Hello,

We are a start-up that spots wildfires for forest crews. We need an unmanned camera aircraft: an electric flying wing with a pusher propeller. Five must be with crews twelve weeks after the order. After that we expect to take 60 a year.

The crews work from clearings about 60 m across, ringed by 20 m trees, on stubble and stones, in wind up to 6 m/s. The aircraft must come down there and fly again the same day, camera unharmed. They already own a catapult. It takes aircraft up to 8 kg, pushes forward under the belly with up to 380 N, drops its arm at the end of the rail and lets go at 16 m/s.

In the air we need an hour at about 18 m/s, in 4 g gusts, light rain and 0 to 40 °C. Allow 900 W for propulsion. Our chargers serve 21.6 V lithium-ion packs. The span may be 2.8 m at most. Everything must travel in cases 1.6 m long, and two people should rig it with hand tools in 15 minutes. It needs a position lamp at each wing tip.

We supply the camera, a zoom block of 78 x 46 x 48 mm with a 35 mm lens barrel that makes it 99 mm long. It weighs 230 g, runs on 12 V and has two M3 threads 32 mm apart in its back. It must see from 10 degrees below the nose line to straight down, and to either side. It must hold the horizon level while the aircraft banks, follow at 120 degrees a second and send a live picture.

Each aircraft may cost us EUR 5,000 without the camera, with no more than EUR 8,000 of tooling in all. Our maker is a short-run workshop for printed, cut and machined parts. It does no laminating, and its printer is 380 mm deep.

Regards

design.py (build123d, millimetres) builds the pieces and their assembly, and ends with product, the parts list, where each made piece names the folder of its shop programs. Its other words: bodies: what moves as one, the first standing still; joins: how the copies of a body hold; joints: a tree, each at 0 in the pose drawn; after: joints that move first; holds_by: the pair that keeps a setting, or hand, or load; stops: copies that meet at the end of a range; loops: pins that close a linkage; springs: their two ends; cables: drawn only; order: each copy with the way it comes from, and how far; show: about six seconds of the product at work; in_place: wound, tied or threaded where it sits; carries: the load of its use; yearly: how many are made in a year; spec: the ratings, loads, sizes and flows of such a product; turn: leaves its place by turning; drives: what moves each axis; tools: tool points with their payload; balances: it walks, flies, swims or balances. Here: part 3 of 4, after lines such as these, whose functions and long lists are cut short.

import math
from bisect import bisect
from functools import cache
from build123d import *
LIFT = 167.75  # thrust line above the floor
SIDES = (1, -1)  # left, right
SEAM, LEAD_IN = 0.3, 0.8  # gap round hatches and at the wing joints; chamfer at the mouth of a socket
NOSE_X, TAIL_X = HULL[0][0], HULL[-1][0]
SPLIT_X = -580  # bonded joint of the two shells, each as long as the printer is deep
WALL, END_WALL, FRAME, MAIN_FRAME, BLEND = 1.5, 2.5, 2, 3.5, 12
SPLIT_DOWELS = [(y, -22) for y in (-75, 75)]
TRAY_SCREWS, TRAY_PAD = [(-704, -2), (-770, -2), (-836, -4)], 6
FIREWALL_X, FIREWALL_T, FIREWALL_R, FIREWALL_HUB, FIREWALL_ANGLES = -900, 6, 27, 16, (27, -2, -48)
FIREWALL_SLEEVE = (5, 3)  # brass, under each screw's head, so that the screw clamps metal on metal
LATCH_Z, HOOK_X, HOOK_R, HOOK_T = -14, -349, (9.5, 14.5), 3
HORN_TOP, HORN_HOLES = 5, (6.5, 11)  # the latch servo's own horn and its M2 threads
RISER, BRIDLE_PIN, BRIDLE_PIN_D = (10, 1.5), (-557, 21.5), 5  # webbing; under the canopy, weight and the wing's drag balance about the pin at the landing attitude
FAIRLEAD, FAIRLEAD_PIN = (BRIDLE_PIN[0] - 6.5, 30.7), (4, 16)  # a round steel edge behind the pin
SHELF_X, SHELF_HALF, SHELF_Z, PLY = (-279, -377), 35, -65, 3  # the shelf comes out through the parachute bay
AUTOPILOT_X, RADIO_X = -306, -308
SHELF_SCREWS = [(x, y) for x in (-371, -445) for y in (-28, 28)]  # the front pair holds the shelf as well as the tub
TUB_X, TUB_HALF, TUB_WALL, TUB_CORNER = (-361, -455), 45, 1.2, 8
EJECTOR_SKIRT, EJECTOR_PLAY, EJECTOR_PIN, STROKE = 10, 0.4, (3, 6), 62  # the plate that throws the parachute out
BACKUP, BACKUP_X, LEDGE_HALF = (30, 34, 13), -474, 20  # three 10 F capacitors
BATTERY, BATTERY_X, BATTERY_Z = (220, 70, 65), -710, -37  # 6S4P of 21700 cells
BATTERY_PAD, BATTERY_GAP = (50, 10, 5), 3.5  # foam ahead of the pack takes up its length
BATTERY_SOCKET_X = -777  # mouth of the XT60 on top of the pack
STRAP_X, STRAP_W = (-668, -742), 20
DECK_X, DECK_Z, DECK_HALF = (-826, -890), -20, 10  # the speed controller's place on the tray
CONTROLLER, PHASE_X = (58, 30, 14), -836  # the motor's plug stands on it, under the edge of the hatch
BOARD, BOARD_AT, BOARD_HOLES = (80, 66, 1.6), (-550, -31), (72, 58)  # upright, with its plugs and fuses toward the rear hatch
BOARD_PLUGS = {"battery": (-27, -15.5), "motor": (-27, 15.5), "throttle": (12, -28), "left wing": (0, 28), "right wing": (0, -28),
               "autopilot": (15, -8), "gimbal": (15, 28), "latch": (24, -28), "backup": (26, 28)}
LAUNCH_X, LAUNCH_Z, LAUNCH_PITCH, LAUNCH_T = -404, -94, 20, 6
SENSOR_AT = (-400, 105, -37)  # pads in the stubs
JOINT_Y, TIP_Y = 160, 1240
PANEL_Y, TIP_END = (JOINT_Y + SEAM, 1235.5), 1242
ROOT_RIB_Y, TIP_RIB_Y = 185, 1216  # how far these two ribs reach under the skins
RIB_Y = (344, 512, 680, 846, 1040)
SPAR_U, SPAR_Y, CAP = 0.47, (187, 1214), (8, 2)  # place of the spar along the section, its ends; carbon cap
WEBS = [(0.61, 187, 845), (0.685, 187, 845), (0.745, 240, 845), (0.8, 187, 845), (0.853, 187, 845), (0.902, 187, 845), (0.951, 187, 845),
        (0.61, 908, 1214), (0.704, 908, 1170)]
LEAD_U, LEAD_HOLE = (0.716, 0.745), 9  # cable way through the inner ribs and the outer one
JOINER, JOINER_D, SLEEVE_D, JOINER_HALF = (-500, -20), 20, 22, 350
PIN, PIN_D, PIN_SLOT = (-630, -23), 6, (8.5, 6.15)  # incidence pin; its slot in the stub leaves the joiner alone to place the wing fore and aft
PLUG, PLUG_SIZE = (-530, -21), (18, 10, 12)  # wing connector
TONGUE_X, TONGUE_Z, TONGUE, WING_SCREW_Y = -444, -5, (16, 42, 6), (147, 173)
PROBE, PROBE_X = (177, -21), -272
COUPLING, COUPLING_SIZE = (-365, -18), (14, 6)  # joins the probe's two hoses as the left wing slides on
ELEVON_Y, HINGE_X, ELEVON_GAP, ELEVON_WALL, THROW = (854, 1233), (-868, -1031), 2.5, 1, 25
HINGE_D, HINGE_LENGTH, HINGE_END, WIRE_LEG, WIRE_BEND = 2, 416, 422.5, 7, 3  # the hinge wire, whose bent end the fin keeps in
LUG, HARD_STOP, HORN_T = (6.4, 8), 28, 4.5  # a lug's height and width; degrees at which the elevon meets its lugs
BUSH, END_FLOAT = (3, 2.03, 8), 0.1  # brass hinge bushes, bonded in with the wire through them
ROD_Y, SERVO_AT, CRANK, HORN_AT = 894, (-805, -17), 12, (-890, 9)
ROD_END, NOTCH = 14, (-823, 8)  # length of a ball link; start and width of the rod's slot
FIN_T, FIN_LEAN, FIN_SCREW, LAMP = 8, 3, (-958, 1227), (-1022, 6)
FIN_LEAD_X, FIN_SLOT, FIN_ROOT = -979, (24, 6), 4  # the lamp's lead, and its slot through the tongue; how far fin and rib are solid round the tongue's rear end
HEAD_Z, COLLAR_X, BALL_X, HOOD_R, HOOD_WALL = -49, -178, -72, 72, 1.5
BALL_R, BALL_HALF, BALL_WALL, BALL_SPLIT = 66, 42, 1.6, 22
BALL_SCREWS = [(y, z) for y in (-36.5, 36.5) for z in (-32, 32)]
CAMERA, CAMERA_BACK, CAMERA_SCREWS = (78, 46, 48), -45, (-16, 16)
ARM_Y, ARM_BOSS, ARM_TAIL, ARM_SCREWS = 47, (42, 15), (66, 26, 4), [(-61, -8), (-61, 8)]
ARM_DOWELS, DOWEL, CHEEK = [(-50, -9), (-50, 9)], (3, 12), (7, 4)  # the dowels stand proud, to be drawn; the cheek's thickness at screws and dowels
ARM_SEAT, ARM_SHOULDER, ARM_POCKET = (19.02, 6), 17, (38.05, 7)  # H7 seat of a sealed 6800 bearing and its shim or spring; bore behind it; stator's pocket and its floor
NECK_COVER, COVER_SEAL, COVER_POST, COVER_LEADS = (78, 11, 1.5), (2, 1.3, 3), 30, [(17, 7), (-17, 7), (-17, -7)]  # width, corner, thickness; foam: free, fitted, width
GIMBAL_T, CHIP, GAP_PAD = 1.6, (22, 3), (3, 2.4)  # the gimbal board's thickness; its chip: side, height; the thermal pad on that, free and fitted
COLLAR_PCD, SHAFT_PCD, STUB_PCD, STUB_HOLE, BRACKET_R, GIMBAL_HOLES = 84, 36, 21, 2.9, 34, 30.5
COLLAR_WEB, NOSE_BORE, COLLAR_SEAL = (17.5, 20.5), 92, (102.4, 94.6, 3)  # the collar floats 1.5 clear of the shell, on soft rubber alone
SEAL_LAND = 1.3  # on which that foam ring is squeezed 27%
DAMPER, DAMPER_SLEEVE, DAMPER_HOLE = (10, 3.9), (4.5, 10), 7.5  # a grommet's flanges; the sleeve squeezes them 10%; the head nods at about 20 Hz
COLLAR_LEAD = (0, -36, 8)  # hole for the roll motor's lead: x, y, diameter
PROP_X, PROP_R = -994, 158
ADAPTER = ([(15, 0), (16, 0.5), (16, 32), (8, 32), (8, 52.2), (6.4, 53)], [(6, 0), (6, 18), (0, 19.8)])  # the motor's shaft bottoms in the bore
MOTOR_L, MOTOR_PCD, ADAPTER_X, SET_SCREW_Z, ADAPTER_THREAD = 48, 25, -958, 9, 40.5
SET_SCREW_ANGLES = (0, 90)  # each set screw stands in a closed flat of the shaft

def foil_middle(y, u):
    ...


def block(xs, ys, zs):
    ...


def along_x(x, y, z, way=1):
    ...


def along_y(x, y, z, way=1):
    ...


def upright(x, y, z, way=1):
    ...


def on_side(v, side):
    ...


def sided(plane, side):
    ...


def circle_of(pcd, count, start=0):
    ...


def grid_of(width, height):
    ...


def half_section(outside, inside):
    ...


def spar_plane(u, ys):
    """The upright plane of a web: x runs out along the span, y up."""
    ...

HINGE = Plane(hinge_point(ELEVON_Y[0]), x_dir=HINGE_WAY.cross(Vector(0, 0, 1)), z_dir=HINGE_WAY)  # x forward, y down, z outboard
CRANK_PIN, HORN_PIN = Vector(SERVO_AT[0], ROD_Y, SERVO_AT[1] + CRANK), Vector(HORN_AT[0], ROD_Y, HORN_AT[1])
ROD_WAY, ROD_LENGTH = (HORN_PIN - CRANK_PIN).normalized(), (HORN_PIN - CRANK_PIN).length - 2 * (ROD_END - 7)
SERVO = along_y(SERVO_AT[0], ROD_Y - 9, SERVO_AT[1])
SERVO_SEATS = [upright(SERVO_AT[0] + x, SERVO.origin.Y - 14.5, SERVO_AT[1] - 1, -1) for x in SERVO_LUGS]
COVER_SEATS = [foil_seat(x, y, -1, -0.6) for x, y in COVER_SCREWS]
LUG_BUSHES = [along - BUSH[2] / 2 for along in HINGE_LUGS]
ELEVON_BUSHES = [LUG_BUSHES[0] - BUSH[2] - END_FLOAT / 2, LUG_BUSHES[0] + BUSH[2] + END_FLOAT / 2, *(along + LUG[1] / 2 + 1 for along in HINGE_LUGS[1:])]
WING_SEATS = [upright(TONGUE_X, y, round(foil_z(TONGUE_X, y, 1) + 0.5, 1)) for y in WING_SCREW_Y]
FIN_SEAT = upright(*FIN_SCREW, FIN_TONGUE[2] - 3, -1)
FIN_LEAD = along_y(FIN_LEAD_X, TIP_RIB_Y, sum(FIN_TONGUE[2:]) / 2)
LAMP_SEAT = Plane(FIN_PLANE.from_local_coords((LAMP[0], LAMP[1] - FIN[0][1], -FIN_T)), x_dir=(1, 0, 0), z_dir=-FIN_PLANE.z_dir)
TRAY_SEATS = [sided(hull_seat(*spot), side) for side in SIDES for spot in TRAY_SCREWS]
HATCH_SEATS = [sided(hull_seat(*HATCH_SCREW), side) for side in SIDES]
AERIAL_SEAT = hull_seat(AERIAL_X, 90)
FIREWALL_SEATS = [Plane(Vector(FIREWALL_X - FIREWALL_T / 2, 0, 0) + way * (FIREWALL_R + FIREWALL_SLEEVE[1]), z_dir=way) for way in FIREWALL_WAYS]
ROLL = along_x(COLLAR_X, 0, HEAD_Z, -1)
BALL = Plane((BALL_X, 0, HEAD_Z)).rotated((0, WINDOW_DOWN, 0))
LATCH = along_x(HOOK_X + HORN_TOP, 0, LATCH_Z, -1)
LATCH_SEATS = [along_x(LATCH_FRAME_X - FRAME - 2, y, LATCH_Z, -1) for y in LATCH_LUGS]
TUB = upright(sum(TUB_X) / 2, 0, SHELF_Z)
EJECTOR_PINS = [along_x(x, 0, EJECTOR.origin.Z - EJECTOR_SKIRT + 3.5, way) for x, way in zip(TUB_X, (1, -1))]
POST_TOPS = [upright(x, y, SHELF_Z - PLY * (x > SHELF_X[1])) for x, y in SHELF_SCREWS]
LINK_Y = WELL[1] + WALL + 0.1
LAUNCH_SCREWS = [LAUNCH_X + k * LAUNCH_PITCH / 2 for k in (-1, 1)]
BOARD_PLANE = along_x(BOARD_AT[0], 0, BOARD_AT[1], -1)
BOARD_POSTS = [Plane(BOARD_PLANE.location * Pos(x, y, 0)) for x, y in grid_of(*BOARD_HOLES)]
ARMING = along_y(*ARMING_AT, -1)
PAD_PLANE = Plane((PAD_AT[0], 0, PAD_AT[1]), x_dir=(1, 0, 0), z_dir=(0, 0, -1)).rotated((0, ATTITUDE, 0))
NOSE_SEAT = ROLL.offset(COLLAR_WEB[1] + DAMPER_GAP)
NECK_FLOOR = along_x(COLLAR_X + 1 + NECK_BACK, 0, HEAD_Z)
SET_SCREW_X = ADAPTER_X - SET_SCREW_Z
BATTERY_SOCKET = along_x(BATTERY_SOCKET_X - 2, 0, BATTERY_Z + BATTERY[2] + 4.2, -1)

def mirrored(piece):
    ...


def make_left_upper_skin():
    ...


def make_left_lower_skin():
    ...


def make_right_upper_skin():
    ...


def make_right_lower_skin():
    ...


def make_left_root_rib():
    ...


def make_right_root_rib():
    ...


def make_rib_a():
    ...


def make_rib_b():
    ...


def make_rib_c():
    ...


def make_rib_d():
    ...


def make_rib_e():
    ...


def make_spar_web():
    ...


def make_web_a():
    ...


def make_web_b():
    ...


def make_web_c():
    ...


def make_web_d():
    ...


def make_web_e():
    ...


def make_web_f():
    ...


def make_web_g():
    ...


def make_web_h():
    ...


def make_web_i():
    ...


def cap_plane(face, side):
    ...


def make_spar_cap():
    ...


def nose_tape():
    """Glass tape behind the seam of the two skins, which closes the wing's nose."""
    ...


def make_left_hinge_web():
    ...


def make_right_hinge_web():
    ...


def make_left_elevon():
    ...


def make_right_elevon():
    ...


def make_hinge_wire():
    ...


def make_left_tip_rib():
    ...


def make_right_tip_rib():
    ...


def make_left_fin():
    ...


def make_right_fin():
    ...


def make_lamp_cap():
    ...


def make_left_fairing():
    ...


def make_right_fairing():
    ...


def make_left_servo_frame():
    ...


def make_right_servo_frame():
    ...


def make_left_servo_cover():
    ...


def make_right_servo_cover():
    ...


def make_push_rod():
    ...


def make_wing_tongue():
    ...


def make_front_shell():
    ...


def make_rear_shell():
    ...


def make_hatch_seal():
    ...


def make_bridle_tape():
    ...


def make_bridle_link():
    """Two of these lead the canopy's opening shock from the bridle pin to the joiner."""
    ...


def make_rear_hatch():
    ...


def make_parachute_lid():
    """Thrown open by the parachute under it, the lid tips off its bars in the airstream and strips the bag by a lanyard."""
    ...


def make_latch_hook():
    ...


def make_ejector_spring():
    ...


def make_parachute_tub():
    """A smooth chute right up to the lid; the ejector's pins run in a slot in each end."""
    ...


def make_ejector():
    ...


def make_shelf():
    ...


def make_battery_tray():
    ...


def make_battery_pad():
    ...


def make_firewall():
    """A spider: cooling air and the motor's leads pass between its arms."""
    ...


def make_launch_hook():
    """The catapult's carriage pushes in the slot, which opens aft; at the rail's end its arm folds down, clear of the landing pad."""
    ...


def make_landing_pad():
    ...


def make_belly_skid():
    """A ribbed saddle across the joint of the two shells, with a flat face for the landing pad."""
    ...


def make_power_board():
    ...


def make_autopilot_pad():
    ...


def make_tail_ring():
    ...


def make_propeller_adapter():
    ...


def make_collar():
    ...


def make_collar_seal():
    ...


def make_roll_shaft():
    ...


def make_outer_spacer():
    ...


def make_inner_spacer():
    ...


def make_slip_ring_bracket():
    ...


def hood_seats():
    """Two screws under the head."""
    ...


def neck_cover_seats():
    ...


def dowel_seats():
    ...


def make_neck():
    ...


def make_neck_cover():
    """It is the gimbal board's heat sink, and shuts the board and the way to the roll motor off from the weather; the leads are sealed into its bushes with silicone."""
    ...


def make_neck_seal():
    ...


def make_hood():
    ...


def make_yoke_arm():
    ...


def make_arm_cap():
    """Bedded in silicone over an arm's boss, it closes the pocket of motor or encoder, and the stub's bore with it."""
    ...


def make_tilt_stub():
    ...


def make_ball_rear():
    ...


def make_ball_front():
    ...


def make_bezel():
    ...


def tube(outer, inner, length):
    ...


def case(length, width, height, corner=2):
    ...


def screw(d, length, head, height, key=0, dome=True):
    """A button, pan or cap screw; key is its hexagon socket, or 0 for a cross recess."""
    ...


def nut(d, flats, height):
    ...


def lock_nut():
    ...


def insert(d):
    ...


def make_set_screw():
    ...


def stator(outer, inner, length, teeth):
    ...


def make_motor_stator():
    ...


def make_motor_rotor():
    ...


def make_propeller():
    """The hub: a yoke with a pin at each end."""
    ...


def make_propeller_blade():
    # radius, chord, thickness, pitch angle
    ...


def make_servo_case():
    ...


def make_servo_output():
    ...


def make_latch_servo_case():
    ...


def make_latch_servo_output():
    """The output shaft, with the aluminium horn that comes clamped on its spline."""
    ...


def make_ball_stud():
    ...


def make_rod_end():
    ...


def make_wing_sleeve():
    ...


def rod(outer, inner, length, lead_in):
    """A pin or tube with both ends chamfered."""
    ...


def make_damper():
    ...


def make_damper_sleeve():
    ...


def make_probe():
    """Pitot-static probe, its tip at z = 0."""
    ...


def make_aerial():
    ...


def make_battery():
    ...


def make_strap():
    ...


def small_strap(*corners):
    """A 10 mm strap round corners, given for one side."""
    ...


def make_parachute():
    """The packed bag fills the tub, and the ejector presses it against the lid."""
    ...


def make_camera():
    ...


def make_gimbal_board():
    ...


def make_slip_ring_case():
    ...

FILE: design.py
def make_roll_nut():
    with BuildPart() as part:
        revolve(half_section([(28.6, 0), (32, 1), (32, 6)], [(25, 0), (25, 6)]), Axis.Z)
        with PolarLocations(16, 4):
            Box(3, 4, 14, mode=Mode.SUBTRACT)
    return part.part


def make_o_ring():
    with BuildPart() as part:
        Torus(19.75, 0.75)
    return part.part


def make_arming_socket():
    with BuildPart() as part:
        add(case(16, 8.4, 14, 1))
        add(block((-12, 12), (-6, 6), (-2, 0)))
        add(block((-7, 7), (-3.3, 3.3), (-2, 6)), mode=Mode.SUBTRACT)
    return part.part


def make_coupling():
    with BuildPart() as part:
        Cylinder(COUPLING_SIZE[0] / 2, COUPLING_SIZE[1], align=(Align.CENTER, Align.CENTER, Align.MIN))
        with Locations((-2, 0), (2, 0)):
            Hole(0.6)
    return part.part


def make_lead_bush():
    with BuildPart() as part:
        revolve(half_section([(10.5, -1), (10.5, 0), (COLLAR_LEAD[2], 0), (COLLAR_LEAD[2], 4)], [(6.6, -1), (6.6, 4)]), Axis.Z)
    return part.part


def make_battery_socket():
    with BuildPart() as part:
        add(block((-8, 8), (-4.2, 4.2), (-2, 12)))
        add(block((-7, 7), (-3.3, 3.3), (-2, 6)), mode=Mode.SUBTRACT)
    return part.part


def xt60_plug():
    with BuildPart() as part:
        add([block((-7, 7), (-3.32, 3.32), (-2, 6)), block((-8, 8), (-4.1, 4.1), (-10, -2))])
        with Locations(along_y(0, 0, -7)):
            Hole(1.5)
    return part.part


def make_arming_plug():
    with BuildPart() as part:
        add(xt60_plug())
        with Locations(along_y(0, 0, -19)):  # its bridge of 12 AWG wire is the pull loop
            Torus(11, 2)
    return part.part


def make_phase_socket():
    with BuildPart() as part:
        add(case(8.4, 22, 11, 3))
        add(block((-3.2, 3.2), (-10, 10), (4, 12)), mode=Mode.SUBTRACT)
    return part.part


def make_phase_plug():
    with BuildPart() as part:
        add([block((-3.22, 3.22), (-9.8, 9.8), (4, 11)), case(8.4, 22, 8, 3).moved(Pos(0, 0, 11))])
    return part.part


# Places in the aircraft

AIR = Location((0, 0, LIFT))


def at(plane, x=0, y=0, z=0, turn=0):
    return AIR * plane.location * Location((x, y, z), (0, 0, turn))


def web_place(u, ys, side):
    plane = spar_plane(u, ys)
    way = on_side(plane.x_dir, side)
    return at(Plane(on_side(plane.origin, side), x_dir=way, z_dir=way.cross(Vector(0, 0, 1))), z=-PLY / 2)


def rib_places(y):
    return [at(along_y(0, side * (y + PLY / 2), 0, -1), z=-PLY / 2) for side in SIDES]


def cheek(side):
    return along_y(BALL_X, side * ARM_Y, HEAD_Z, side)


def in_ball(plane):
    return Plane(BALL.location * plane.location)


def ball_side(side):
    return in_ball(along_y(0, side * BALL_HALF, 0, side))


def link_end(pin, way, side):
    return Plane(on_side(pin, side), x_dir=ROD_WAY * way, z_dir=(0, side, 0))


SIGHT = in_ball(along_x(0, 0, 0))
MOTOR = along_x(FIREWALL_X - FIREWALL_T, 0, 0, -1)
PROP = along_x(PROP_X, 0, 0, -1)
SET_SCREWS = [Plane((SET_SCREW_X, 0, 0), z_dir=(0, 0, -1)).rotated((-angle, 0, 0)).offset(7.5) for angle in SET_SCREW_ANGLES]
PHASE_PLUG = upright(PHASE_X, 0, DECK_Z + CONTROLLER[2])
BRIDLE_WAY = Vector(BRIDLE_PIN[0] - JOINER[0], 0, BRIDLE_PIN[1] - JOINER[1])
GIMBAL_BOARD = along_x(COLLAR_X + 10, 0, HEAD_Z)
CHIP_TOP = GIMBAL_BOARD.offset(GIMBAL_T + CHIP[1])
COVER_UNDERSIDE = CHIP_TOP.offset(GAP_PAD[1])
NECK_RIM = COVER_UNDERSIDE.offset(-COVER_SEAL[1])
LINK_ENDS = [link_end(pin, way, side) for side in SIDES for pin, way in ((CRANK_PIN, 1), (HORN_PIN, -1))]
STUB_SEATS = [Plane(ball_side(side).location * Pos(x, y, 0)) for side in SIDES for x, y in circle_of(STUB_PCD, 3)]
ARM_SEATS = [Plane(cheek(side).location * Pos(x, y, 0)) for side in SIDES for x, y in ARM_SCREWS]
COLLAR_SEATS = [Plane(NOSE_SEAT.location * Pos(x, y, 0) * Rot(180, 0, 0)) for x, y in circle_of(COLLAR_PCD, 4, 45)]

if __name__ == "__main__":
    short_m3, button_m3, long_m3 = (screw(3, length, 5.7, 1.65, 2) for length in (6, 8, 12))
    tapping_2, tapping_3, insert_m3 = screw(2.2, 6.5, 4.2, 1.8), screw(2.9, 9.5, 5.5, 2.4), insert(3)
    ribs = [make_rib_a(), make_rib_b(), make_rib_c(), make_rib_d(), make_rib_e()]
    webs = [make_web_a(), make_web_b(), make_web_c(), make_web_d(), make_web_e(), make_web_f(), make_web_g(), make_web_h(), make_web_i()]
    spar_web, spar_cap, sleeve, tongue = make_spar_web(), make_spar_cap(), make_wing_sleeve(), make_wing_tongue()
    servo, servo_arm, stud, rod_end, push_rod = make_servo_case(), make_servo_output(), make_ball_stud(), make_rod_end(), make_push_rod()
    connector, blade, bush, bridle_pin = case(*PLUG_SIZE, 1), make_propeller_blade(), tube(*BUSH), rod(BRIDLE_PIN_D, 0, 20, 0.5)
    assembly = Compound(children=[
        AIR * make_front_shell(),  # Front shell-1
        AIR * make_rear_shell(),  # Rear shell-1
        *[at(along_x(SPLIT_X - 8, y, z)) * tube(4, 0, 16) for y, z in SPLIT_DOWELS],  # Shell dowel
        AIR * make_rear_hatch(),  # Rear hatch-1
        *[at(seat) * button_m3 for seat in HATCH_SEATS],  # Hatch screw
        *[at(seat, z=-1.6) * insert_m3 for seat in HATCH_SEATS],  # Hatch insert
        AIR * make_hatch_seal(),  # Hatch seal-1
        at(AERIAL_SEAT) * make_aerial(),  # Aerial-1
        at(AERIAL_SEAT, z=-4.4) * nut(3, 5.5, 2.4),  # Aerial nut-1
        AIR * make_belly_skid(),  # Belly skid-1
        at(PAD_PLANE) * make_landing_pad(),  # Landing pad-1
        at(along_y(LAUNCH_X, LAUNCH_T / 2, LAUNCH_Z, -1)) * make_launch_hook(),  # Launch hook-1
        *[at(upright(x, 0, LAUNCH_Z + 6)) * screw(3, 10, 5.5, 3, 2.5, False) for x in LAUNCH_SCREWS],  # Hook screw
        at(upright(0, 0, SHELF_Z - PLY)) * make_shelf(),  # Shelf-1
        *[at(top) * insert_m3 for top in POST_TOPS],  # Shelf insert
        *[at(upright(*spot, SHELF_Z + TUB_WALL)) * button_m3 for spot in SHELF_SCREWS[:2]],  # Shelf screw
        *[at(upright(*spot, SHELF_Z + TUB_WALL)) * short_m3 for spot in SHELF_SCREWS[2:]],  # Tub screw
        at(upright(AUTOPILOT_X, 0, SHELF_Z)) * make_autopilot_pad(),  # Autopilot pad-1
        at(upright(AUTOPILOT_X, 0, SHELF_Z + 3)) * case(54, 39, 16, 4),  # Autopilot-1
        at(upright(RADIO_X, 0, SHELF_Z - PLY, -1)) * case(57, 30, 12),  # Radio-1
        at(upright(BACKUP_X, 0, SHELF_Z - PLY)) * case(*BACKUP),  # Backup capacitor-1
        at(upright(BACKUP_X, 0, SHELF_Z - PLY)) * small_strap((LEDGE_HALF, -FRAME), (LEDGE_HALF, 0), (BACKUP[1] / 2, BACKUP[2])),  # Backup strap-1
        at(upright(SENSOR_AT[0], -SENSOR_AT[1], SENSOR_AT[2])) * case(34, 34, 12, 5),  # Satellite receiver-1
        at(upright(*SENSOR_AT)) * case(22, 30, 12),  # Airspeed sensor-1
        at(BOARD_PLANE) * make_power_board(),  # Power board-1
        *[at(post) * insert_m3 for post in BOARD_POSTS],  # Board insert
        *[at(post, z=BOARD[2]) * short_m3 for post in BOARD_POSTS],  # Board screw
        AIR * make_parachute_tub(),  # Parachute tub-1
        at(TUB, z=TUB_WALL) * make_ejector_spring(),  # Ejector spring-1
        AIR * make_ejector(),  # Ejector-1
        *[at(pin, z=-EJECTOR_PIN[1]) * rod(EJECTOR_PIN[0], 0, EJECTOR_PIN[1], 0.3) for pin in EJECTOR_PINS],  # Ejector pin
        AIR * make_parachute(),  # Parachute-1
        AIR * make_parachute_lid(),  # Parachute lid-1
        at(along_y(BRIDLE_PIN[0], -10, BRIDLE_PIN[1])) * bridle_pin,  # Bridle pin-1
        at(along_y(FAIRLEAD[0], -FAIRLEAD_PIN[1] / 2, FAIRLEAD[1])) * rod(FAIRLEAD_PIN[0], 0, FAIRLEAD_PIN[1], 0.4),  # Fairlead pin-1
        *[at(Plane((JOINER[0], side * LINK_Y, JOINER[1]), x_dir=BRIDLE_WAY, z_dir=(0, side, 0))) * make_bridle_link() for side in SIDES],  # Bridle link
        AIR * make_bridle_tape(),  # Bridle tape-1
        at(LATCH) * make_latch_servo_case(),  # Latch servo-1
        at(LATCH) * make_latch_servo_output(),  # Latch servo shaft-1
        at(LATCH, z=HORN_TOP) * make_latch_hook(),  # Latch hook-1
        *[at(LATCH, 0, r, HORN_TOP + HOOK_T) * screw(2, 6, 3.8, 2, 1.5, False) for r in HORN_HOLES],  # Latch hook screw
        *[at(seat) * tapping_2 for seat in LATCH_SEATS],  # Latch servo screw
        AIR * make_battery_tray(),  # Battery tray-1
        *[at(seat, z=-TRAY_PAD) * insert_m3 for seat in TRAY_SEATS],  # Tray insert
        *[at(seat) * long_m3 for seat in TRAY_SEATS],  # Tray screw
        at(upright(BATTERY_X, 0, BATTERY_Z + BATTERY[2] / 2)) * make_battery(),  # Battery-1
        at(along_x(BATTERY_X + BATTERY[0] / 2 + BATTERY_GAP, 0, BATTERY_Z + BATTERY_PAD[1] / 2, -1)) * make_battery_pad(),  # Battery pad-1
        at(BATTERY_SOCKET) * make_battery_socket(),  # Battery socket-1
        at(BATTERY_SOCKET) * xt60_plug(),  # Battery plug-1
        *[at(upright(x, 0, BATTERY_Z + BATTERY[2] / 2)) * make_strap() for x in STRAP_X],  # Battery strap
        at(upright(sum(DECK_X) / 2 - 1, 0, DECK_Z)) * case(*CONTROLLER),  # Speed controller-1
        at(PHASE_PLUG) * make_phase_socket(),  # Phase socket-1
        at(PHASE_PLUG) * make_phase_plug(),  # Phase plug-1
        at(upright(sum(DECK_X) / 2, 0, DECK_Z)) * small_strap((DECK_HALF, -FRAME), (CONTROLLER[1] / 2, 0), (CONTROLLER[1] / 2, CONTROLLER[2])),  # Controller strap-1
        at(ARMING) * make_arming_socket(),  # Arming socket-1
        at(ARMING) * make_arming_plug(),  # Arming plug-1
        at(along_x(FIREWALL_X - FIREWALL_T, 0, 0)) * make_firewall(),  # Firewall-1
        *[at(seat, z=-FIREWALL_SLEEVE[1]) * tube(FIREWALL_SLEEVE[0], 3.2, FIREWALL_SLEEVE[1]) for seat in FIREWALL_SEATS],  # Firewall sleeve
        *[at(seat) * button_m3 for seat in FIREWALL_SEATS],  # Firewall screw
        at(MOTOR) * make_motor_stator(),  # Motor stator-1
        at(MOTOR) * make_motor_rotor(),  # Motor rotor-1
        *[at(along_x(FIREWALL_X, y, z)) * screw(3, 10, 5.5, 3, 2.5, False) for y, z in circle_of(MOTOR_PCD, 4, 45)],  # Motor screw
        at(along_x(TAIL_X, 0, 0, -1)) * make_tail_ring(),  # Tail ring-1
        at(along_x(ADAPTER_X, 0, 0, -1)) * make_propeller_adapter(),  # Propeller adapter-1
        *[at(seat) * make_set_screw() for seat in SET_SCREWS],  # Set screw
        at(PROP) * make_propeller(),  # Propeller-1
        *[at(PROP, turn=angle) * blade for angle in (0, 180)],  # Propeller blade
        at(PROP, z=4) * tube(16, 8.4, 1.6),  # Propeller washer-1
        at(PROP, z=5.6) * lock_nut(),  # Propeller nut-1
        at(along_y(JOINER[0], SEAM - JOINT_Y, JOINER[1])) * tube(SLEEVE_D, JOINER_D + 0.1, 2 * (JOINT_Y - SEAM)),  # Centre sleeve-1
        at(along_y(JOINER[0], -JOINER_HALF, JOINER[1])) * rod(JOINER_D, 16, 2 * JOINER_HALF, LEAD_IN),  # Joiner-1
        *[at(along_y(PLUG[0], side * JOINT_Y, PLUG[1], -side)) * connector for side in SIDES],  # Wing socket
        at(along_y(COUPLING[0], JOINT_Y, COUPLING[1], -1)) * make_coupling(),  # Hose socket-1
        at(along_y(COUPLING[0], JOINT_Y, COUPLING[1])) * make_coupling(),  # Hose plug-1
        AIR * make_left_upper_skin(),  # Left upper skin-1
        AIR * make_left_lower_skin(),  # Left lower skin-1
        AIR * make_right_upper_skin(),  # Right upper skin-1
        AIR * make_right_lower_skin(),  # Right lower skin-1
        AIR * nose_tape(),  # Left nose tape-1
        AIR * mirrored(nose_tape()),  # Right nose tape-1
        AIR * make_left_root_rib(),  # Left root rib-1
        AIR * make_right_root_rib(),  # Right root rib-1
        *[place * ribs[0] for place in rib_places(RIB_Y[0])],  # Rib A
        *[place * ribs[1] for place in rib_places(RIB_Y[1])],  # Rib B
        *[place * ribs[2] for place in rib_places(RIB_Y[2])],  # Rib C
        *[place * ribs[3] for place in rib_places(RIB_Y[3])],  # Rib D
        *[place * ribs[4] for place in rib_places(RIB_Y[4])],  # Rib E
        *[web_place(SPAR_U, SPAR_Y, side) * spar_web for side in SIDES],  # Spar web
        *[web_place(WEBS[0][0], WEBS[0][1:], side) * webs[0] for side in SIDES],  # Web A
        *[web_place(WEBS[1][0], WEBS[1][1:], side) * webs[1] for side in SIDES],  # Web B
        *[web_place(WEBS[2][0], WEBS[2][1:], side) * webs[2] for side in SIDES],  # Web C
        *[web_place(WEBS[3][0], WEBS[3][1:], side) * webs[3] for side in SIDES],  # Web D
        *[web_place(WEBS[4][0], WEBS[4][1:], side) * webs[4] for side in SIDES],  # Web E
        *[web_place(WEBS[5][0], WEBS[5][1:], side) * webs[5] for side in SIDES],  # Web F
        *[web_place(WEBS[6][0], WEBS[6][1:], side) * webs[6] for side in SIDES],  # Web G
        *[web_place(WEBS[7][0], WEBS[7][1:], side) * webs[7] for side in SIDES],  # Web H
        *[web_place(WEBS[8][0], WEBS[8][1:], side) * webs[8] for side in SIDES],  # Web I
        *[at(cap_plane(1, side)) * spar_cap for side in SIDES],  # Upper cap
        *[at(cap_plane(-1, side)) * spar_cap for side in SIDES],  # Lower cap
        *[at(along_y(JOINER[0], side * PANEL_Y[0], JOINER[1], side)) * sleeve for side in SIDES],  # Wing sleeve
        *[at(along_y(PIN[0], side * JOINT_Y, PIN[1], side), z=-20) * rod(PIN_D, 0, 40, 0.6) for side in SIDES],  # Incidence pin
        *[at(along_y(PLUG[0], side * JOINT_Y, PLUG[1], side)) * connector for side in SIDES],  # Wing plug
        *[at(upright(TONGUE_X, side * JOINT_Y, TONGUE_Z - TONGUE[2])) * tongue for side in SIDES],  # Wing tongue
        *[at(sided(WING_SEATS[0], side)) * screw(5, 20, 9.5, 2.75, 3) for side in SIDES],  # Wing screw
        *[at(sided(WING_SEATS[1], side)) * screw(5, 20, 9.5, 2.75, 3) for side in SIDES],  # Tongue screw
        at(along_x(PROBE_X, *PROBE)) * make_probe(),  # Probe-1
        AIR * make_left_hinge_web(),  # Left hinge web-1
        AIR * make_right_hinge_web(),  # Right hinge web-1
        AIR * make_left_elevon(),  # Left elevon-1
        AIR * make_right_elevon(),  # Right elevon-1
        *[at(sided(HINGE, side), z=HINGE_END - HINGE_LENGTH, turn=90 - 90 * side) * make_hinge_wire() for side in SIDES],  # Hinge wire
        *[at(sided(HINGE, side), z=along) * bush for side in SIDES for along in LUG_BUSHES],  # Lug bush
        *[at(sided(HINGE, side), z=along) * bush for side in SIDES for along in ELEVON_BUSHES],  # Elevon bush
        AIR * make_left_servo_frame(),  # Left servo frame-1
        AIR * make_right_servo_frame(),  # Right servo frame-1
        AIR * make_left_servo_cover(),  # Left servo cover-1
        AIR * make_right_servo_cover(),  # Right servo cover-1
        *[at(sided(seat, side)) * tapping_2 for side in SIDES for seat in COVER_SEATS],  # Cover screw
        *[at(sided(SERVO, side)) * servo for side in SIDES],  # Servo
        *[at(sided(SERVO, side), turn=90 - 90 * side) * servo_arm for side in SIDES],  # Servo arm
        *[at(sided(seat, side)) * tapping_2 for side in SIDES for seat in SERVO_SEATS],  # Servo screw
        *[at(end) * stud for end in LINK_ENDS],  # Ball stud
        *[at(end, z=-3.5 - HORN_T - 1.6) * nut(2, 4, 1.6) for end in LINK_ENDS[1::2]],  # Horn nut
        *[at(end) * rod_end for end in LINK_ENDS],  # Rod end
        *[at(Plane(on_side(CRANK_PIN, side), z_dir=ROD_WAY), z=7) * push_rod for side in SIDES],  # Push rod
        AIR * make_left_fairing(),  # Left fairing-1
        AIR * make_right_fairing(),  # Right fairing-1
        AIR * make_left_tip_rib(),  # Left tip rib-1
        AIR * make_right_tip_rib(),  # Right tip rib-1
        AIR * make_left_fin(),  # Left fin-1
        AIR * make_right_fin(),  # Right fin-1
        *[at(sided(FIN_SEAT, side)) * tapping_3 for side in SIDES],  # Fin screw
        *[at(sided(LAMP_SEAT, side)) * make_lamp_cap() for side in SIDES],  # Lamp cap
        *[at(sided(LAMP_SEAT, side), z=-3) * tube(11.9, 0, 5) for side in SIDES],  # Lamp
        at(ROLL) * make_collar(),  # Collar-1
        at(ROLL, *COLLAR_LEAD[:2], COLLAR_WEB[0]) * make_lead_bush(),  # Lead bush-1
        at(NOSE_SEAT, z=-SEAL_LAND - COLLAR_SEAL[2]) * make_collar_seal(),  # Collar seal-1
        *[at(seat, z=DAMPER_SLEEVE[1] / 2) * make_damper() for seat in COLLAR_SEATS],  # Damper
        *[at(seat) * make_damper_sleeve() for seat in COLLAR_SEATS],  # Damper sleeve
        *[at(seat) * insert_m3 for seat in COLLAR_SEATS],  # Collar insert
        *[at(seat, z=DAMPER_SLEEVE[1] + 1) * screw(3, 16, 5.5, 3, 2.5, False) for seat in COLLAR_SEATS],  # Collar screw
        *[at(ROLL, z=z) * tube(37, 29.4, 7) for z in (30, 47)],  # Roll bearing outer
        *[at(ROLL, z=z) * tube(28.8, 25, 7) for z in (30, 47)],  # Roll bearing inner
        at(ROLL, z=37) * make_outer_spacer(),  # Outer spacer-1
        at(ROLL, z=37) * make_inner_spacer(),  # Inner spacer-1
        at(ROLL, z=21) * stator(50, 35, 9, 24),  # Roll stator-1
        at(ROLL, z=21) * tube(34.4, 28.65, 8),  # Roll rotor-1
        at(ROLL) * make_roll_shaft(),  # Roll shaft-1
        at(ROLL, z=54) * make_roll_nut(),  # Roll nut-1
        at(ROLL, z=61) * tube(30, 22.05, 3.5),  # Roll encoder ring-1
        at(ROLL, z=65.4) * tube(50, 14, 1.6),  # Roll driver-1
        at(ROLL) * make_slip_ring_bracket(),  # Slip ring bracket-1
        *[at(along_x(COLLAR_X - COLLAR_WEB[0], y, HEAD_Z)) * tapping_3 for y in (-BRACKET_R, BRACKET_R)],  # Bracket screw
        at(ROLL, z=72) * make_slip_ring_case(),  # Slip ring-1
        at(ROLL, z=40) * tube(5, 0, 27.9),  # Slip ring rotor-1
        *[at(ROLL, x, y, 74) * tapping_2 for x, y in circle_of(18.5, 2)],  # Slip ring screw
        AIR * make_neck(),  # Neck-1
        *[at(NECK_FLOOR, y, z) * button_m3 for y, z in circle_of(SHAFT_PCD, 4)],  # Neck screw
        at(GIMBAL_BOARD) * make_gimbal_board(),  # Gimbal board-1
        *[at(GIMBAL_BOARD, x, y, GIMBAL_T) * tapping_2 for x, y in grid_of(GIMBAL_HOLES, GIMBAL_HOLES)],  # Gimbal board screw

        at(CHIP_TOP) * case(CHIP[0], CHIP[0], GAP_PAD[0], 1),  # Thermal pad-1
        at(NECK_RIM) * make_neck_seal(),  # Neck seal-1
        at(COVER_UNDERSIDE) * make_neck_cover(),  # Neck cover-1
        *[at(COVER_UNDERSIDE, x, y, NECK_COVER[2]) * Rot(180, 0, 0) * make_lead_bush() for x, y in COVER_LEADS],  # Cover bush
        *[at(seat) * tapping_2 for seat in neck_cover_seats()],  # Neck cover screw
        *[at(cheek(side)) * make_yoke_arm() for side in SIDES],  # Yoke arm
        *[at(cheek(side)) * make_arm_cap() for side in SIDES],  # Arm cap
        *[at(seat, z=-CHEEK[1]) * rod(DOWEL[0], 0, DOWEL[1], 0.3) for seat in dowel_seats()],  # Arm dowel
        at(cheek(1), z=5) * tube(18.8, 16, ARM_SEAT[1] - 5),  # Tilt spring-1
        at(cheek(-1), z=5) * tube(18.8, 16, ARM_SEAT[1] - 5),  # Tilt shim-1
        *[at(seat) * insert_m3 for seat in ARM_SEATS],  # Arm insert
        *[at(seat, z=ARM_TAIL[2]) * button_m3 for seat in ARM_SEATS],  # Arm screw
        *[at(cheek(side)) * tube(19, 13.4, 5) for side in SIDES],  # Tilt bearing outer
        *[at(cheek(side)) * tube(12.9, 10, 5) for side in SIDES],  # Tilt bearing inner
        at(cheek(1), z=7) * stator(38, 22.6, 7, 12),  # Tilt stator-1
        at(cheek(1), z=7.3) * tube(22, 10.05, 5.7),  # Tilt rotor-1
        at(cheek(-1), z=7) * tube(38, 13, 2),  # Tilt encoder-1
        at(cheek(-1), z=9.6) * tube(20, 10.05, 3),  # Tilt encoder ring-1
        *[at(ball_side(side)) * make_tilt_stub() for side in SIDES],  # Tilt stub
        *[at(seat) * insert(2.5) for seat in STUB_SEATS],  # Stub insert
        *[at(seat, z=2.5) * screw(2.5, 6, 4.7, 1.4, 1.5) for seat in STUB_SEATS],  # Stub screw
        at(BALL) * make_ball_rear(),  # Ball rear-1
        at(BALL) * make_ball_front(),  # Ball front-1
        *[at(SIGHT, y, z, BALL_SPLIT + 2) * tapping_2 for y, z in BALL_SCREWS],  # Ball screw
        at(BALL, CAMERA_BACK) * make_camera(),  # Camera-1
        *[at(in_ball(along_x(CAMERA_BACK - 4, y, 0, -1))) * button_m3 for y in CAMERA_SCREWS],  # Camera screw
        at(SIGHT) * make_bezel(),  # Bezel-1
        at(SIGHT, z=60.5) * tube(42, 0, 2),  # Window-1
        at(SIGHT, z=59.9) * make_o_ring(),  # Window seal-1
        AIR * make_hood(),  # Hood-1
        *[at(seat) * tapping_2 for seat in hood_seats()],  # Hood screw
    ])


def world(x, y, z):
    return [x, y, z + LIFT]


def copies(name, first, last=None):
    """The first so many copies of a piece, or those from first to last."""
    return [f"{name}-{k}" for k in (range(1, first + 1) if last is None else range(first, last + 1))]


def put(names, way=None, travel=30):
    step = {"put": [names] if isinstance(names, str) else names}
    return {**step, "from": list(way), "travel": travel} if way else step


def each(name, seats, first=1, travel=15):
    """Screws or inserts, each along its own axis."""
    return [put(f"{name}-{first + k}", seat.z_dir, travel) for k, seat in enumerate(seats)]


def under_ties(name):
    """What lies in the neck slides in from below, behind the cheeks' ties."""
    return {"put": [name], "path": [[9, 0, 0], [0, 0, -120]]}


def made(name, material, finish):
    return {name: {"folder": name.lower().replace(" ", "_"), "material": material, "finish": finish}}


def bought(name, grams, finish, **more):
    return {"bought": name, "grams": grams, "finish": finish, **more}


def thread(male, d, pitch, start, end):
    return {"male": male, "d": d, "pitch": pitch, "from": list(start), "to": list(end)}


UP, DOWN, FORE, AFT = (0, 0, 1), (0, 0, -1), (1, 0, 0), (-1, 0, 0)
PAINT, NYLON, METAL, CARBON, BLACK, PCB = "#d2d3d4 paint", "#e6e6e2 plastic", "aluminium", "#26282a plastic", "black plastic", "#1f6b3a plastic"
WINGS = [("Left", 1, 1), ("Right", -1, 2)]  # name, side, copy
RIBS, FOAM_WEBS = [f"Rib {letter}" for letter in "ABCDE"], [f"Web {letter}" for letter in "ABCDEFGHI"]

pieces = {}
for name in ["Front shell", "Rear shell", "Rear hatch", "Parachute lid", "Belly skid", "Neck", "Hood", "Ball rear", "Ball front",
             *(f"{hand} {part}" for hand, _, _ in WINGS for part in ("elevon", "fin", "fairing", "tip rib", "root rib", "servo cover"))]:
    pieces |= made(name, "PA12", PAINT)
for name in ["Parachute tub", "Ejector", "Battery tray", "Latch hook", "Slip ring bracket", "Arm cap", *(f"{hand} {part}" for hand, _, _ in WINGS for part in ("hinge web", "servo frame"))]:
    pieces |= made(name, "PA12", NYLON)
for name in (f"{hand} {face} skin" for hand, _, _ in WINGS for face in ("upper", "lower")):
    pieces |= made(name, "ASA", PAINT)
for name in [*RIBS, "Spar web", "Shelf"]:
    pieces |= made(name, "plywood", "plywood")
for name in ["Collar", "Tail ring", "Bezel", "Roll shaft", "Outer spacer", "Inner spacer", "Tilt stub", "Yoke arm", "Firewall", "Propeller adapter", "Wing tongue", "Launch hook", "Bridle link", "Neck cover"]:
    pieces |= made(name, "aluminium 6061-T6", METAL)
for name in ["Push rod", "Hinge wire", "Ejector spring"]:
    pieces |= made(name, "stainless steel 304", "stainless steel")
for name in FOAM_WEBS:  # rigid structural foam
    pieces |= made(name, "foam", "#d8d2b8 plastic")
for name in ["Autopilot pad", "Battery pad", "Collar seal", "Neck seal"]:  # soft, closed-cell
    pieces |= made(name, "foam", "#3a3a3a rubber")
pieces |= made("Landing pad", "foam", "#c4c5c6 rubber") | made("Lamp cap", "PC", "#dcdee0 plastic") | made("Power board", "FR4", PCB)
pieces["Propeller adapter"]["threads"] = [thread(True, 8, 1.25, (0, 0, ADAPTER_THREAD), (0, 0, ADAPTER[0][-1][1]))]
for standard, names in {
        "ISO7380 M3x8": ["Hatch screw", "Shelf screw", "Firewall screw", "Neck screw", "Arm screw", "Camera screw"],
        "ISO7380 M3x6": ["Board screw", "Tub screw"], "ISO7380 M3x12": ["Tray screw"], "ISO7380 M5x20": ["Wing screw", "Tongue screw"], "ISO7380 M2.5x6": ["Stub screw"],
        "ISO4762 M3x10": ["Hook screw", "Motor screw"], "ISO4762 M3x16": ["Collar screw"], "ISO4762 M2x6": ["Latch hook screw"], "ISO4026 M4x5": ["Set screw"],
        "TAPPING 2.2x6.5": ["Latch servo screw", "Cover screw", "Servo screw", "Slip ring screw", "Gimbal board screw", "Ball screw", "Hood screw", "Neck cover screw"],
        "TAPPING 2.9x9.5": ["Fin screw", "Bracket screw"], "INSERT M2.5x4": ["Stub insert"],
        "INSERT M3x4": ["Hatch insert", "Shelf insert", "Tray insert", "Collar insert", "Arm insert", "Board insert"],
        "ISO4032 M2": ["Horn nut"], "ISO4032 M3": ["Aerial nut"], "ISO7040 M8": ["Propeller nut"], "ISO7089 M8": ["Propeller washer"],
        "ISO2338 3x6": ["Ejector pin"], "ISO2338 3x12": ["Arm dowel"], "ISO2338 4x16": ["Shell dowel", "Fairlead pin"],
        "ISO2338 5x20": ["Bridle pin"], "ISO2338 6x40": ["Incidence pin"], "ORING 38x1.5": ["Window seal"],
        "BEARING 6805": ["Roll bearing outer", "Roll bearing inner"], "BEARING 6800": ["Tilt bearing outer", "Tilt bearing inner"]}.items():
    pieces |= {name: {"bought": standard} for name in names}
MOTOR_NAME = "brushless outrunner motor 4250, 500 rpm/V, 22 V 900 W, two shielded ball bearings, two flats on its shaft"
PROP_NAME = "folding carbon pusher propeller 12.5 x 7, two blades sprung to fold aft, hub with 8 mm bore"
SERVO_NAME = "digital wing servo 10 mm, 6.5 V, 0.9 N m stall, steel gears 300:1, ball bearings, magnetic sensor, with arm"
LATCH_NAME = "micro servo 12 mm, 6.5 V, 0.3 N m stall, metal gears, potentiometer, with aluminium horn"
ROLL_NAME, TILT_NAME = "frameless torque motor 50 x 9, 22 V, 0.3 N m peak", "frameless torque motor 38 x 7, 22 V, 0.15 N m peak"
SLIP_NAME, LINK_NAME, ARMING_NAME = "capsule slip ring 12.4 mm, 12 ways 2 A, two pairs for Ethernet", "nylon snap-on ball link M2 with 4 mm ball stud", "XT60 panel socket with arming loop plug, 60 A"
pieces |= {
    "Motor stator": bought(MOTOR_NAME, 115, "copper", threads=[thread(False, 3, 0.5, (x, y, 0), (x, y, 6)) for x, y in circle_of(MOTOR_PCD, 4, 45)]),
    "Motor rotor": bought(MOTOR_NAME, 95, "blackened steel"),
    "Propeller": bought(PROP_NAME, 12, "blackened steel"), "Propeller blade": bought(PROP_NAME, 11, "#b4b6b8 paint"),
    "Speed controller": bought("brushless speed controller 22 V 80 A with brake, its logic fed by the throttle lead", 65, "#20408c plastic"),
    "Phase socket": bought("MR60 three-pole socket, 60 A", 4, "yellow plastic"), "Phase plug": bought("MR60 three-pole plug, 60 A", 4, "yellow plastic"),
    "Battery": bought("lithium-ion battery 6S4P 21.6 V 16 Ah with protection board, 60 A fuse, thermistor and lifting loop", 1700, "#2d5fa8 plastic"),
    "Battery socket": bought("XT60 socket, 60 A", 4, "yellow plastic"), "Battery plug": bought("XT60 plug, 60 A", 4, "yellow plastic"),
    "Backup capacitor": bought("supercapacitor module 8.1 V 3.3 F with balancing", 16, "#2d5fa8 plastic"),
    "Battery strap": bought("hook-and-loop strap 20 mm", 4, "black fabric", material="fabric", flexible=True),
    **{name: bought("hook-and-loop strap 10 mm", 1.5, "black fabric", material="fabric", flexible=True) for name in ("Backup strap", "Controller strap")},
    **{f"{hand} nose tape": bought("glass tape in epoxy, 0.3 thick", 9, "#b8b48c plastic") for hand, _, _ in WINGS},
    "Hose socket": bought("self-aligning two-way hose coupling, socket, with its seals", 1.5, BLACK), "Hose plug": bought("self-aligning two-way hose coupling, plug", 1.5, BLACK),
    **{name: bought("nylon cable bush for an 8 mm hole", 0.2, BLACK) for name in ("Lead bush", "Cover bush")},
    "Damper": bought("silicone isolating grommet, 30 Shore A, for a 7.5 mm hole in 3 mm plate", 0.7, "#3a3a3a rubber", material="silicone"),
    "Damper sleeve": bought("flanged brass sleeve 4.5 x 3.2 x 10 for an isolating grommet", 1.2, "brass"),
    "Firewall sleeve": bought("brass spacer 5 x 3.2 x 3", 0.3, "brass"),
    **{name: bought("brass bush 3 x 2.03 x 8", 0.3, "brass") for name in ("Lug bush", "Elevon bush")},
    "Tilt shim": bought("shim ring 18.8 x 16 x 1", 0.6, "stainless steel"),
    "Tilt spring": bought("wave spring for a 19 mm bearing bore, 2 mm free, 10 N at 1 mm", 0.2, "stainless steel"),
    "Hatch seal": bought("self-adhesive closed-cell foam strip 3 x 1.5", 1, "#3a3a3a rubber", material="foam"),
    "Bridle tape": bought("PVC tape 19 mm", 0.5, PAINT, flexible=True),
    "Autopilot": bought("autopilot 5 V 2.5 W with gyros, accelerometers, barometer and a second 5 V input", 42, BLACK),
    "Radio": bought("radio modem 5 V 3 W with a serial port for control and an Ethernet port for video", 35, METAL),
    "Aerial": bought("stub aerial with M3 stud", 0.7, "#8c8e90 plastic", threads=[thread(True, 3, 0.5, (0, 0, 0), (0, 0, -5))]),
    "Satellite receiver": bought("satellite receiver with compass, 5 V 0.3 W", 22, BLACK),
    "Airspeed sensor": bought("differential pressure sensor 5 V 0.02 W", 8, PCB),
    "Probe": bought("pitot-static probe", 11, METAL),
    "Lamp": bought("LED position lamp 12 mm, 6.5 V 0.3 W", 2, "white plastic"),
    "Arming socket": bought(ARMING_NAME, 7, "yellow plastic"), "Arming plug": bought(ARMING_NAME, 6, "red plastic"),
    "Wing socket": bought("six-way blind-mate connector, 5 A, socket with guide funnel and 0.8 mm of float", 3, "green plastic"),
    "Wing plug": bought("six-way blind-mate connector, 5 A, plug", 3, "green plastic"),
    "Parachute": bought("toroidal parachute 1.7 m, light ripstop nylon, with pilot chute, packed in its bag", 200, "orange fabric", material="fabric"),
    "Latch servo": bought(LATCH_NAME, 12, BLACK),
    "Latch servo shaft": bought(LATCH_NAME, 2, METAL, threads=[thread(False, 2, 0.4, (0, r, HORN_TOP), (0, r, HORN_TOP - 2.5)) for r in HORN_HOLES]),
    "Servo": bought(SERVO_NAME, 23, "#a02820 paint"),
    "Servo arm": bought(SERVO_NAME, 2, METAL, threads=[thread(False, 2, 0.4, (0, -CRANK, 5.5), (0, -CRANK, 3.5))]),
    "Ball stud": bought(LINK_NAME, 0.5, "stainless steel", threads=[thread(True, 2, 0.4, (0, 0, -3.5), (0, 0, -10))]),
    "Rod end": bought(LINK_NAME, 0.3, "#c4c5c6 plastic", threads=[thread(False, 2, 0.4, (ROD_END, 0, 0), (6, 0, 0))]),
    "Joiner": bought("carbon tube 20 x 16 x 700", 123, CARBON),
    "Centre sleeve": bought("glass-epoxy sleeve tube 22 x 20.1", 36, "#b8b48c plastic"),
    "Wing sleeve": bought("glass-epoxy sleeve tube 22 x 20.1 with a closed end", 22, "#b8b48c plastic"),
    "Upper cap": bought("pultruded carbon strip 8 x 2", 29, CARBON), "Lower cap": bought("pultruded carbon strip 8 x 2", 29, CARBON),
    "Roll stator": bought(ROLL_NAME, 48, "copper"), "Roll rotor": bought(ROLL_NAME, 17, "blackened steel"),
    "Tilt stator": bought(TILT_NAME, 28, "copper"), "Tilt rotor": bought(TILT_NAME, 12, "blackened steel"),
    "Roll nut": bought("slotted bearing nut M25 x 1", 5, "blackened steel", threads=[thread(False, 25, 1, (0, 0, 0), (0, 0, 6))]),
    "Roll encoder ring": bought("encoder magnet ring 30 x 22", 5, BLACK), "Tilt encoder ring": bought("encoder magnet ring 20 x 10", 3, BLACK),
    "Roll driver": bought("ring motor driver 22 V 2 A with 14-bit magnetic encoder", 6, PCB),
    "Tilt encoder": bought("ring encoder board 5 V, 14-bit magnetic", 4, PCB),
    "Slip ring": bought(SLIP_NAME, 9, BLACK), "Slip ring rotor": bought(SLIP_NAME, 2, "brass"),
    "Gimbal board": bought("gimbal controller 22 V 3 W with tilt motor driver, 12 V camera supply and video encoder", 14, PCB),
    "Thermal pad": bought("self-adhesive ultra-soft silicone thermal gap pad 22 x 22 x 3, conductivity 3", 3.5, "#8fa3b8 rubber", material="silicone"),
    "Camera": bought("daylight zoom camera block 12 V 4 W with inertial sensor", 230, "#303234 paint", threads=[thread(False, 3, 0.5, (0, y, 0), (6, y, 0)) for y in CAMERA_SCREWS]),
    "Window": bought("coated glass window 42 x 2", 7, "clear", material="glass"),
}


def wing_copies(name, count, n):
    """The copies of a piece in wing n, which has so many."""
    return copies(name, count * (n - 1) + 1, count * n)


def wing_joins(hand, n):
    skins = [f"{hand} upper skin-1", f"{hand} lower skin-1"]
    root, tip, hinge_web = f"{hand} root rib-1", f"{hand} tip rib-1", f"{hand} hinge web-1"
    pairs = [(part, face) for face in skins for part in (root, tip, hinge_web, f"{hand} servo frame-1", *(f"{name}-{n}" for name in RIBS + FOAM_WEBS))]
    pairs += [skins, *((f"{hand} nose tape-1", face) for face in skins)]
    pairs += [(part, f"Spar web-{n}") for part in (root, *(f"{name}-{n}" for name in RIBS))]
    pairs += [(bush, host) for name, count, host in (("Lug bush", 3, hinge_web), ("Elevon bush", 4, f"{hand} elevon-1")) for bush in wing_copies(name, count, n)]
    pairs += [(f"{cap}-{n}", other) for cap, face in zip(("Upper cap", "Lower cap"), skins) for other in (face, f"Spar web-{n}")]
    pairs += [(f"{part}-{n}", root) for part in ("Wing sleeve", "Incidence pin", "Wing plug")]
    pairs += [(f"Wing sleeve-{n}", f"Rib A-{n}"), (f"{hand} fairing-1", skins[0]),
              (f"Lamp cap-{n}", f"{hand} fin-1"), (f"Lamp-{n}", f"Lamp cap-{n}"), (f"Wing socket-{n}", "Front shell-1")]
    pairs += [(f"Push rod-{n}", end) for end in wing_copies("Rod end", 2, n)]  # thread-locked once the elevon is trimmed
    return [[a, b, "glue"] for a, b in pairs]


def wing_steps(hand, side, n):
    """To change a servo: take off its cover, prise the link off its ball, and draw its two screws."""
    out, inward, hinge = (0, side, 0), (0, -side, 0), sided(HINGE, side)
    ends = [f"{part}-{k}" for k in (2 * n - 1, 2 * n) for part in ("Rod end", "Ball stud")]
    return [
        {"group": f"{hand} hinge", "steps": [put(f"{hand} hinge web-1"), put(wing_copies("Lug bush", 3, n), hinge.z_dir, 10)]},
        {"group": f"{hand} flap", "steps": [put(f"{hand} elevon-1"), *(
            {"put": [bush], "path": [list(hinge.z_dir * way), list(hinge.x_dir * 15)]} for bush, way in zip(wing_copies("Elevon bush", 4, n), (8.05, -8.05, -9, -9)))]},
        {"group": f"{hand} link", "steps": [put(f"Push rod-{n}"), put(ends[:2], -ROD_WAY, 15), put(ends[2:], ROD_WAY, 15)]},
        {"group": f"{hand} lamp", "steps": [put(f"Lamp cap-{n}"), put(f"Lamp-{n}", -sided(LAMP_SEAT, side).z_dir, 15)]},
        {"group": f"{hand} wing", "steps": [
            put(f"{hand} lower skin-1"), put(f"{hand} nose tape-1", UP), put(f"Lower cap-{n}", UP, 60), put([f"{name}-{n}" for name in ("Spar web", *FOAM_WEBS)], UP, 60),
            put([f"{name}-{n}" for name in RIBS], UP, 70), put(f"{hand} root rib-1", UP, 70), put(f"Upper cap-{n}", UP), put(f"{hand} servo frame-1", UP, 60),
            put(f"@{hand} hinge", UP, 60), put(f"{hand} tip rib-1", UP, 60), put(f"Wing sleeve-{n}", inward, 210),
            put([f"Wing tongue-{n}", f"Incidence pin-{n}", f"Wing plug-{n}"], inward), put(f"Tongue screw-{n}", UP),
            *[put("Probe-1", FORE, 40), put("Hose plug-1", inward)] * (side > 0),
            put([f"Servo-{n}", f"Servo arm-{n}"], DOWN, 50), put(wing_copies("Servo screw", 2, n), DOWN),
            put(f"{hand} servo cover-1", DOWN), *each("Cover screw", [sided(seat, side) for seat in COVER_SEATS], 4 * n - 3),
            {"put": [f"@{hand} flap"], "turn": {"at": world(*hinge.origin), "axis": list(hinge.z_dir * side), "angle": HARD_STOP - 1}, "path": [list(hinge.x_dir * -6.1 + Vector(0, 0, 8.5)), [0, 0, 50]]},
            {"put": [f"@{hand} link"], "path": [[0, 7 * side, 0], [0, 0, 40]]}, put(f"Horn nut-{n}", inward, 10),
            put(f"{hand} upper skin-1", UP, 70), put(f"{hand} fairing-1", UP), put(f"Hinge wire-{n}", hinge.z_dir, 430),
            put(f"{hand} fin-1", out, 40), put(f"Fin screw-{n}", DOWN), put(f"@{hand} lamp", sided(LAMP_SEAT, side).z_dir)]}]


def elevon_joints(hand, side):
    name = hand.lower()
    return [{"name": f"{name} elevon", "type": "hinge", "on": "airframe", "moves": f"{name} elevon", "at": world(*sided(HINGE, side).origin), "axis": list(sided(HINGE, side).z_dir * side), "range": [-THROW, THROW]},
            {"name": f"{name} servo", "type": "hinge", "on": "airframe", "moves": f"{name} crank", "at": world(*sided(SERVO, side).origin), "axis": [0, 1, 0], "range": [-50, 49]},
            {"name": f"{name} rod", "type": "ball", "on": f"{name} crank", "moves": f"{name} rod", "at": world(*on_side(CRANK_PIN, side)), "axis": [0, 1, 0], "range": {"tilt": [-6, 6], "lean": [-6, 6], "turn": [-60, 60]}}]


def headings(spots):
    steps = [(b - a).normalized() for a, b in zip(spots, spots[1:])]
    return [steps[0], *((a + b).normalized() for a, b in zip(steps, steps[1:])), steps[-1]]


def cable(d, finish, *points, body="airframe"):
    """A lead through points; it leaves and arrives along its first and last step. A point may name its own body."""
    spots = [Vector(*tuple(p)[:3]) for p in points]
    return {"d": d, "finish": finish, "through": [[(*p, body)[3], world(*spot), list(way)] for p, spot, way in zip(points, spots, headings(spots))]}


def cores(d, finishes, across, *points, body="airframe", pitch=None):
    """Single cores side by side, as a ribbon that doesn't twist; at a connector they start at its pitch."""
    spots, across, shifts = [Vector(p) for p in points], Vector(across), []
    for way in headings(spots):
        across = (across - way * across.dot(way)).normalized()
        shifts.append(across * (d if shifts else pitch or d))
    return [cable(d, finish, *(p + shift * (k - (len(finishes) - 1) / 2) for p, shift in zip(spots, shifts)), body=body) for k, finish in enumerate(finishes)]


def plug(name, rise=10):
    """The way aft out of one of the power board's connectors."""
    return [tuple(BOARD_PLANE.from_local_coords((*BOARD_PLUGS[name], BOARD[2] + z))) for z in (0, rise)]


def past_tub(z):
    """The way forward between the parachute tub and the fuselage's left wall."""
    return [(x, TUB_HALF + 4.5, z) for x in (TUB_X[1] + 8, sum(TUB_X) / 2, TUB_X[0] - 14)]


def along_arm(side, up, end):
    """The way from the gimbal board, through the neck's cover and past a cheek, into an arm's cap."""
    points = [(-166.4, *COVER_LEADS[0]), (-158, *COVER_LEADS[0]), (-149, 27, 16), (-137, 43, 25), (-119, 57, 23), (-106, 62, 7), (-94, 64, end)]
    return [(x, side * y, HEAD_Z + up * z) for x, y, z in points]


def wing_cables(hand, side):
    flip = lambda points: [on_side(Vector(p), side) for p in points]
    holes = [foil_middle(y + PLY / 2, LEAD_U[0]) for y in (235, *RIB_Y[:4])]
    lead = lambda z: [(PLUG[0], JOINT_Y + PLUG_SIZE[2], PLUG[1] + z), (PLUG[0], JOINT_Y + 25, PLUG[1] + z), *(p + Vector(0, 0, z) for p in holes)]
    round_board = [(-571, 12, -52), (-569, 36, -44), (-553, 49, -32)] if side > 0 else [(-568, 12, -2), (-566, 36, -3), (-553, 48, -11)]
    x, z = FIN_LEAD_X, FIN_LEAD.origin.Z
    return [*cores(1.1, THREE_WAY, (0, 1, 0), *plug(f"{hand.lower()} wing"), *flip([*round_board, (-537, 62, -22), (PLUG[0], 90, PLUG[1]), (PLUG[0], JOINT_Y - PLUG_SIZE[2], PLUG[1])]), pitch=XH_PITCH),
            *cores(1.1, THREE_WAY, FORE, *flip([*lead(-1.7), (holes[-1].X - 1, SERVO.origin.Y - 29, SERVO_AT[1] + 0.7)])),
            *cores(1, PAIR, (0, 0, 1), *flip([*lead(2.6), (-813, 857, -10.3), (-818, 870, -10), (-829, 883, -10.5), (-843, 894, -15), *(foil_middle(y, LEAD_U[1]) for y in (RIB_Y[4] + PLY / 2, 1170)),
                                   (x, TIP_RIB_Y - 2, z), (x, TIP_END - 1, z), (x - 2, TIP_END + 5.3, z + 4), (x - 10, TIP_END + 5.3, z + 13), (LAMP[0] + 10, TIP_END + 4.8, LAMP[1] - 4), LAMP_SEAT.offset(-3).origin]))]


RED, DARK, GREY, HOSE, CORD = "red rubber", "black rubber", "grey rubber", "white rubber", "orange fabric"  # grey: a sheathed cable of several cores
PAIR, PHASES, THREE_WAY = (DARK, RED), (RED, DARK, "yellow rubber"), (DARK, RED, "orange rubber")
XH_PITCH = 2.5  # JST XH plugs
FEED = [[(x, y, z + way * 3.6) for x, y, z in plug("motor", 18)] for way in (1, -1)]  # plus, minus
ARMING_TAGS = [tuple(ARMING.from_local_coords((x, 0, 10))) for x in (8, -8)]
UNDER_TRAY = [(-780, 17, -47), (-822, 18, -43), (-842, 22, -30), (-858, 23, -17), (-874, 15, -13)]
# Rails. 21.6 V from the battery (60 A fuse): through the power board's shunts and the arming plug to the speed controller, 42 A peak, on 12 AWG;
#   through a 2 A fuse to the roll driver, and on through the slip ring to the gimbal board; through a 4 A fuse to three converters.
#   6.5 V 2 A, twice: each wing's servo and lamp. 5 V 2 A: the autopilot, and from its ports the radio, satellite receiver and airspeed sensor.
#   Standby, 6.2 V, on a fuse and converter of its own: the latch servo, the speed controller's logic, and through a 5 V regulator the autopilot's second input,
#   on which it switches its ports off. The backup capacitor holds this rail for 3 s at 0.7 A. It charges in 80 s, and the autopilot reads it and won't arm below 6 V.
# Drivers. Propeller motor: speed controller, three phases, sensorless, brakes electrically. Roll motor and encoder: roll driver.
#   Tilt motor, tilt encoder and camera: gimbal board. Servos: their own boards, on pulses from the autopilot through the power board.
# Video. From the gimbal board's encoder through the slip ring straight to the radio, by Ethernet.
# Leads to the servos, lamps, aerial, shelf, speed controller and head unplug there, and have a hand's length of slack that isn't drawn
# Stop. Pulling the arming plug breaks the motor's supply, and the battery plug everything. In flight the autopilot brakes the motor, on standby power if need be;
#   the blades fold out of the riser's way, and then it opens the latch.
cables = [
    *cores(4, PAIR, (0, 1, 0), (BATTERY_SOCKET_X - 37, 0, BATTERY_Z + BATTERY[2]), (BATTERY_SOCKET_X - 32, 0, 30.6), (BATTERY_SOCKET_X - 24, 0, 32.2), BATTERY_SOCKET.offset(12).origin),
    *cores(4, PAIR, (0, 0, -1), *plug("battery", 18), (-585, -35, -12), (-605, -42, -7), (-655, -42, 4), (-684, -40.3, 17.5), (-708, -31.5, 30), (-730, -17, 33.6),
           (-752, -2, 33), (BATTERY_SOCKET_X + 14, 0, 32.2), BATTERY_SOCKET.offset(-10).origin, pitch=7.2),
    cable(4, RED, *FEED[0], (-584, -17, -45), (-591, 2, -47), (-602, 23, -48), (-622, 38, -45), (-636, 46, -33), (-646, 49, -16), (-656, 49, -12), ARMING_TAGS[0]),
    cable(4, RED, ARMING_TAGS[1], (-680, 49, -12.5), (-689, 48, -21), (-692, 45, -35), (-699, 33, -47), (-730, 22, -48), *UNDER_TRAY),
    cable(4, DARK, *FEED[1], (-600, -22, -52), (-700, -17, -49), *((x, -y, z) for x, y, z in UNDER_TRAY)),
    *cores(4, PHASES, (0, 1, 0), *(PHASE_PLUG.offset(z).origin for z in (19, 22)), (-848, 0, 26), (-870, 0, 23), (-890, 0, 19.3), (FIREWALL_X - FIREWALL_T, 0, 18.3), pitch=6),
    *cores(1.1, THREE_WAY, (0, 1, 0), *plug("throttle"), (-574, 9, -12), (-579, 1, -36), (-586, -8, -53), (-604, -14, -57), (-700, -24, -46), (-780, -24, -46),
           (-822, -23, -41.5), (-838, -27, -29), (-848, -27, -17), (-846, -20, -10), (-840, -15, -9), pitch=XH_PITCH),
    cable(3.4, GREY, *plug("autopilot"), (-571, 26, -25), (-567, 43, -29), (-548, 48, -37), (-515, 42, -41), (-487, 36, -42), *past_tub(-42), (-336, 35, -44), (-324, 28, -51), (-314, 19.5, -54)),
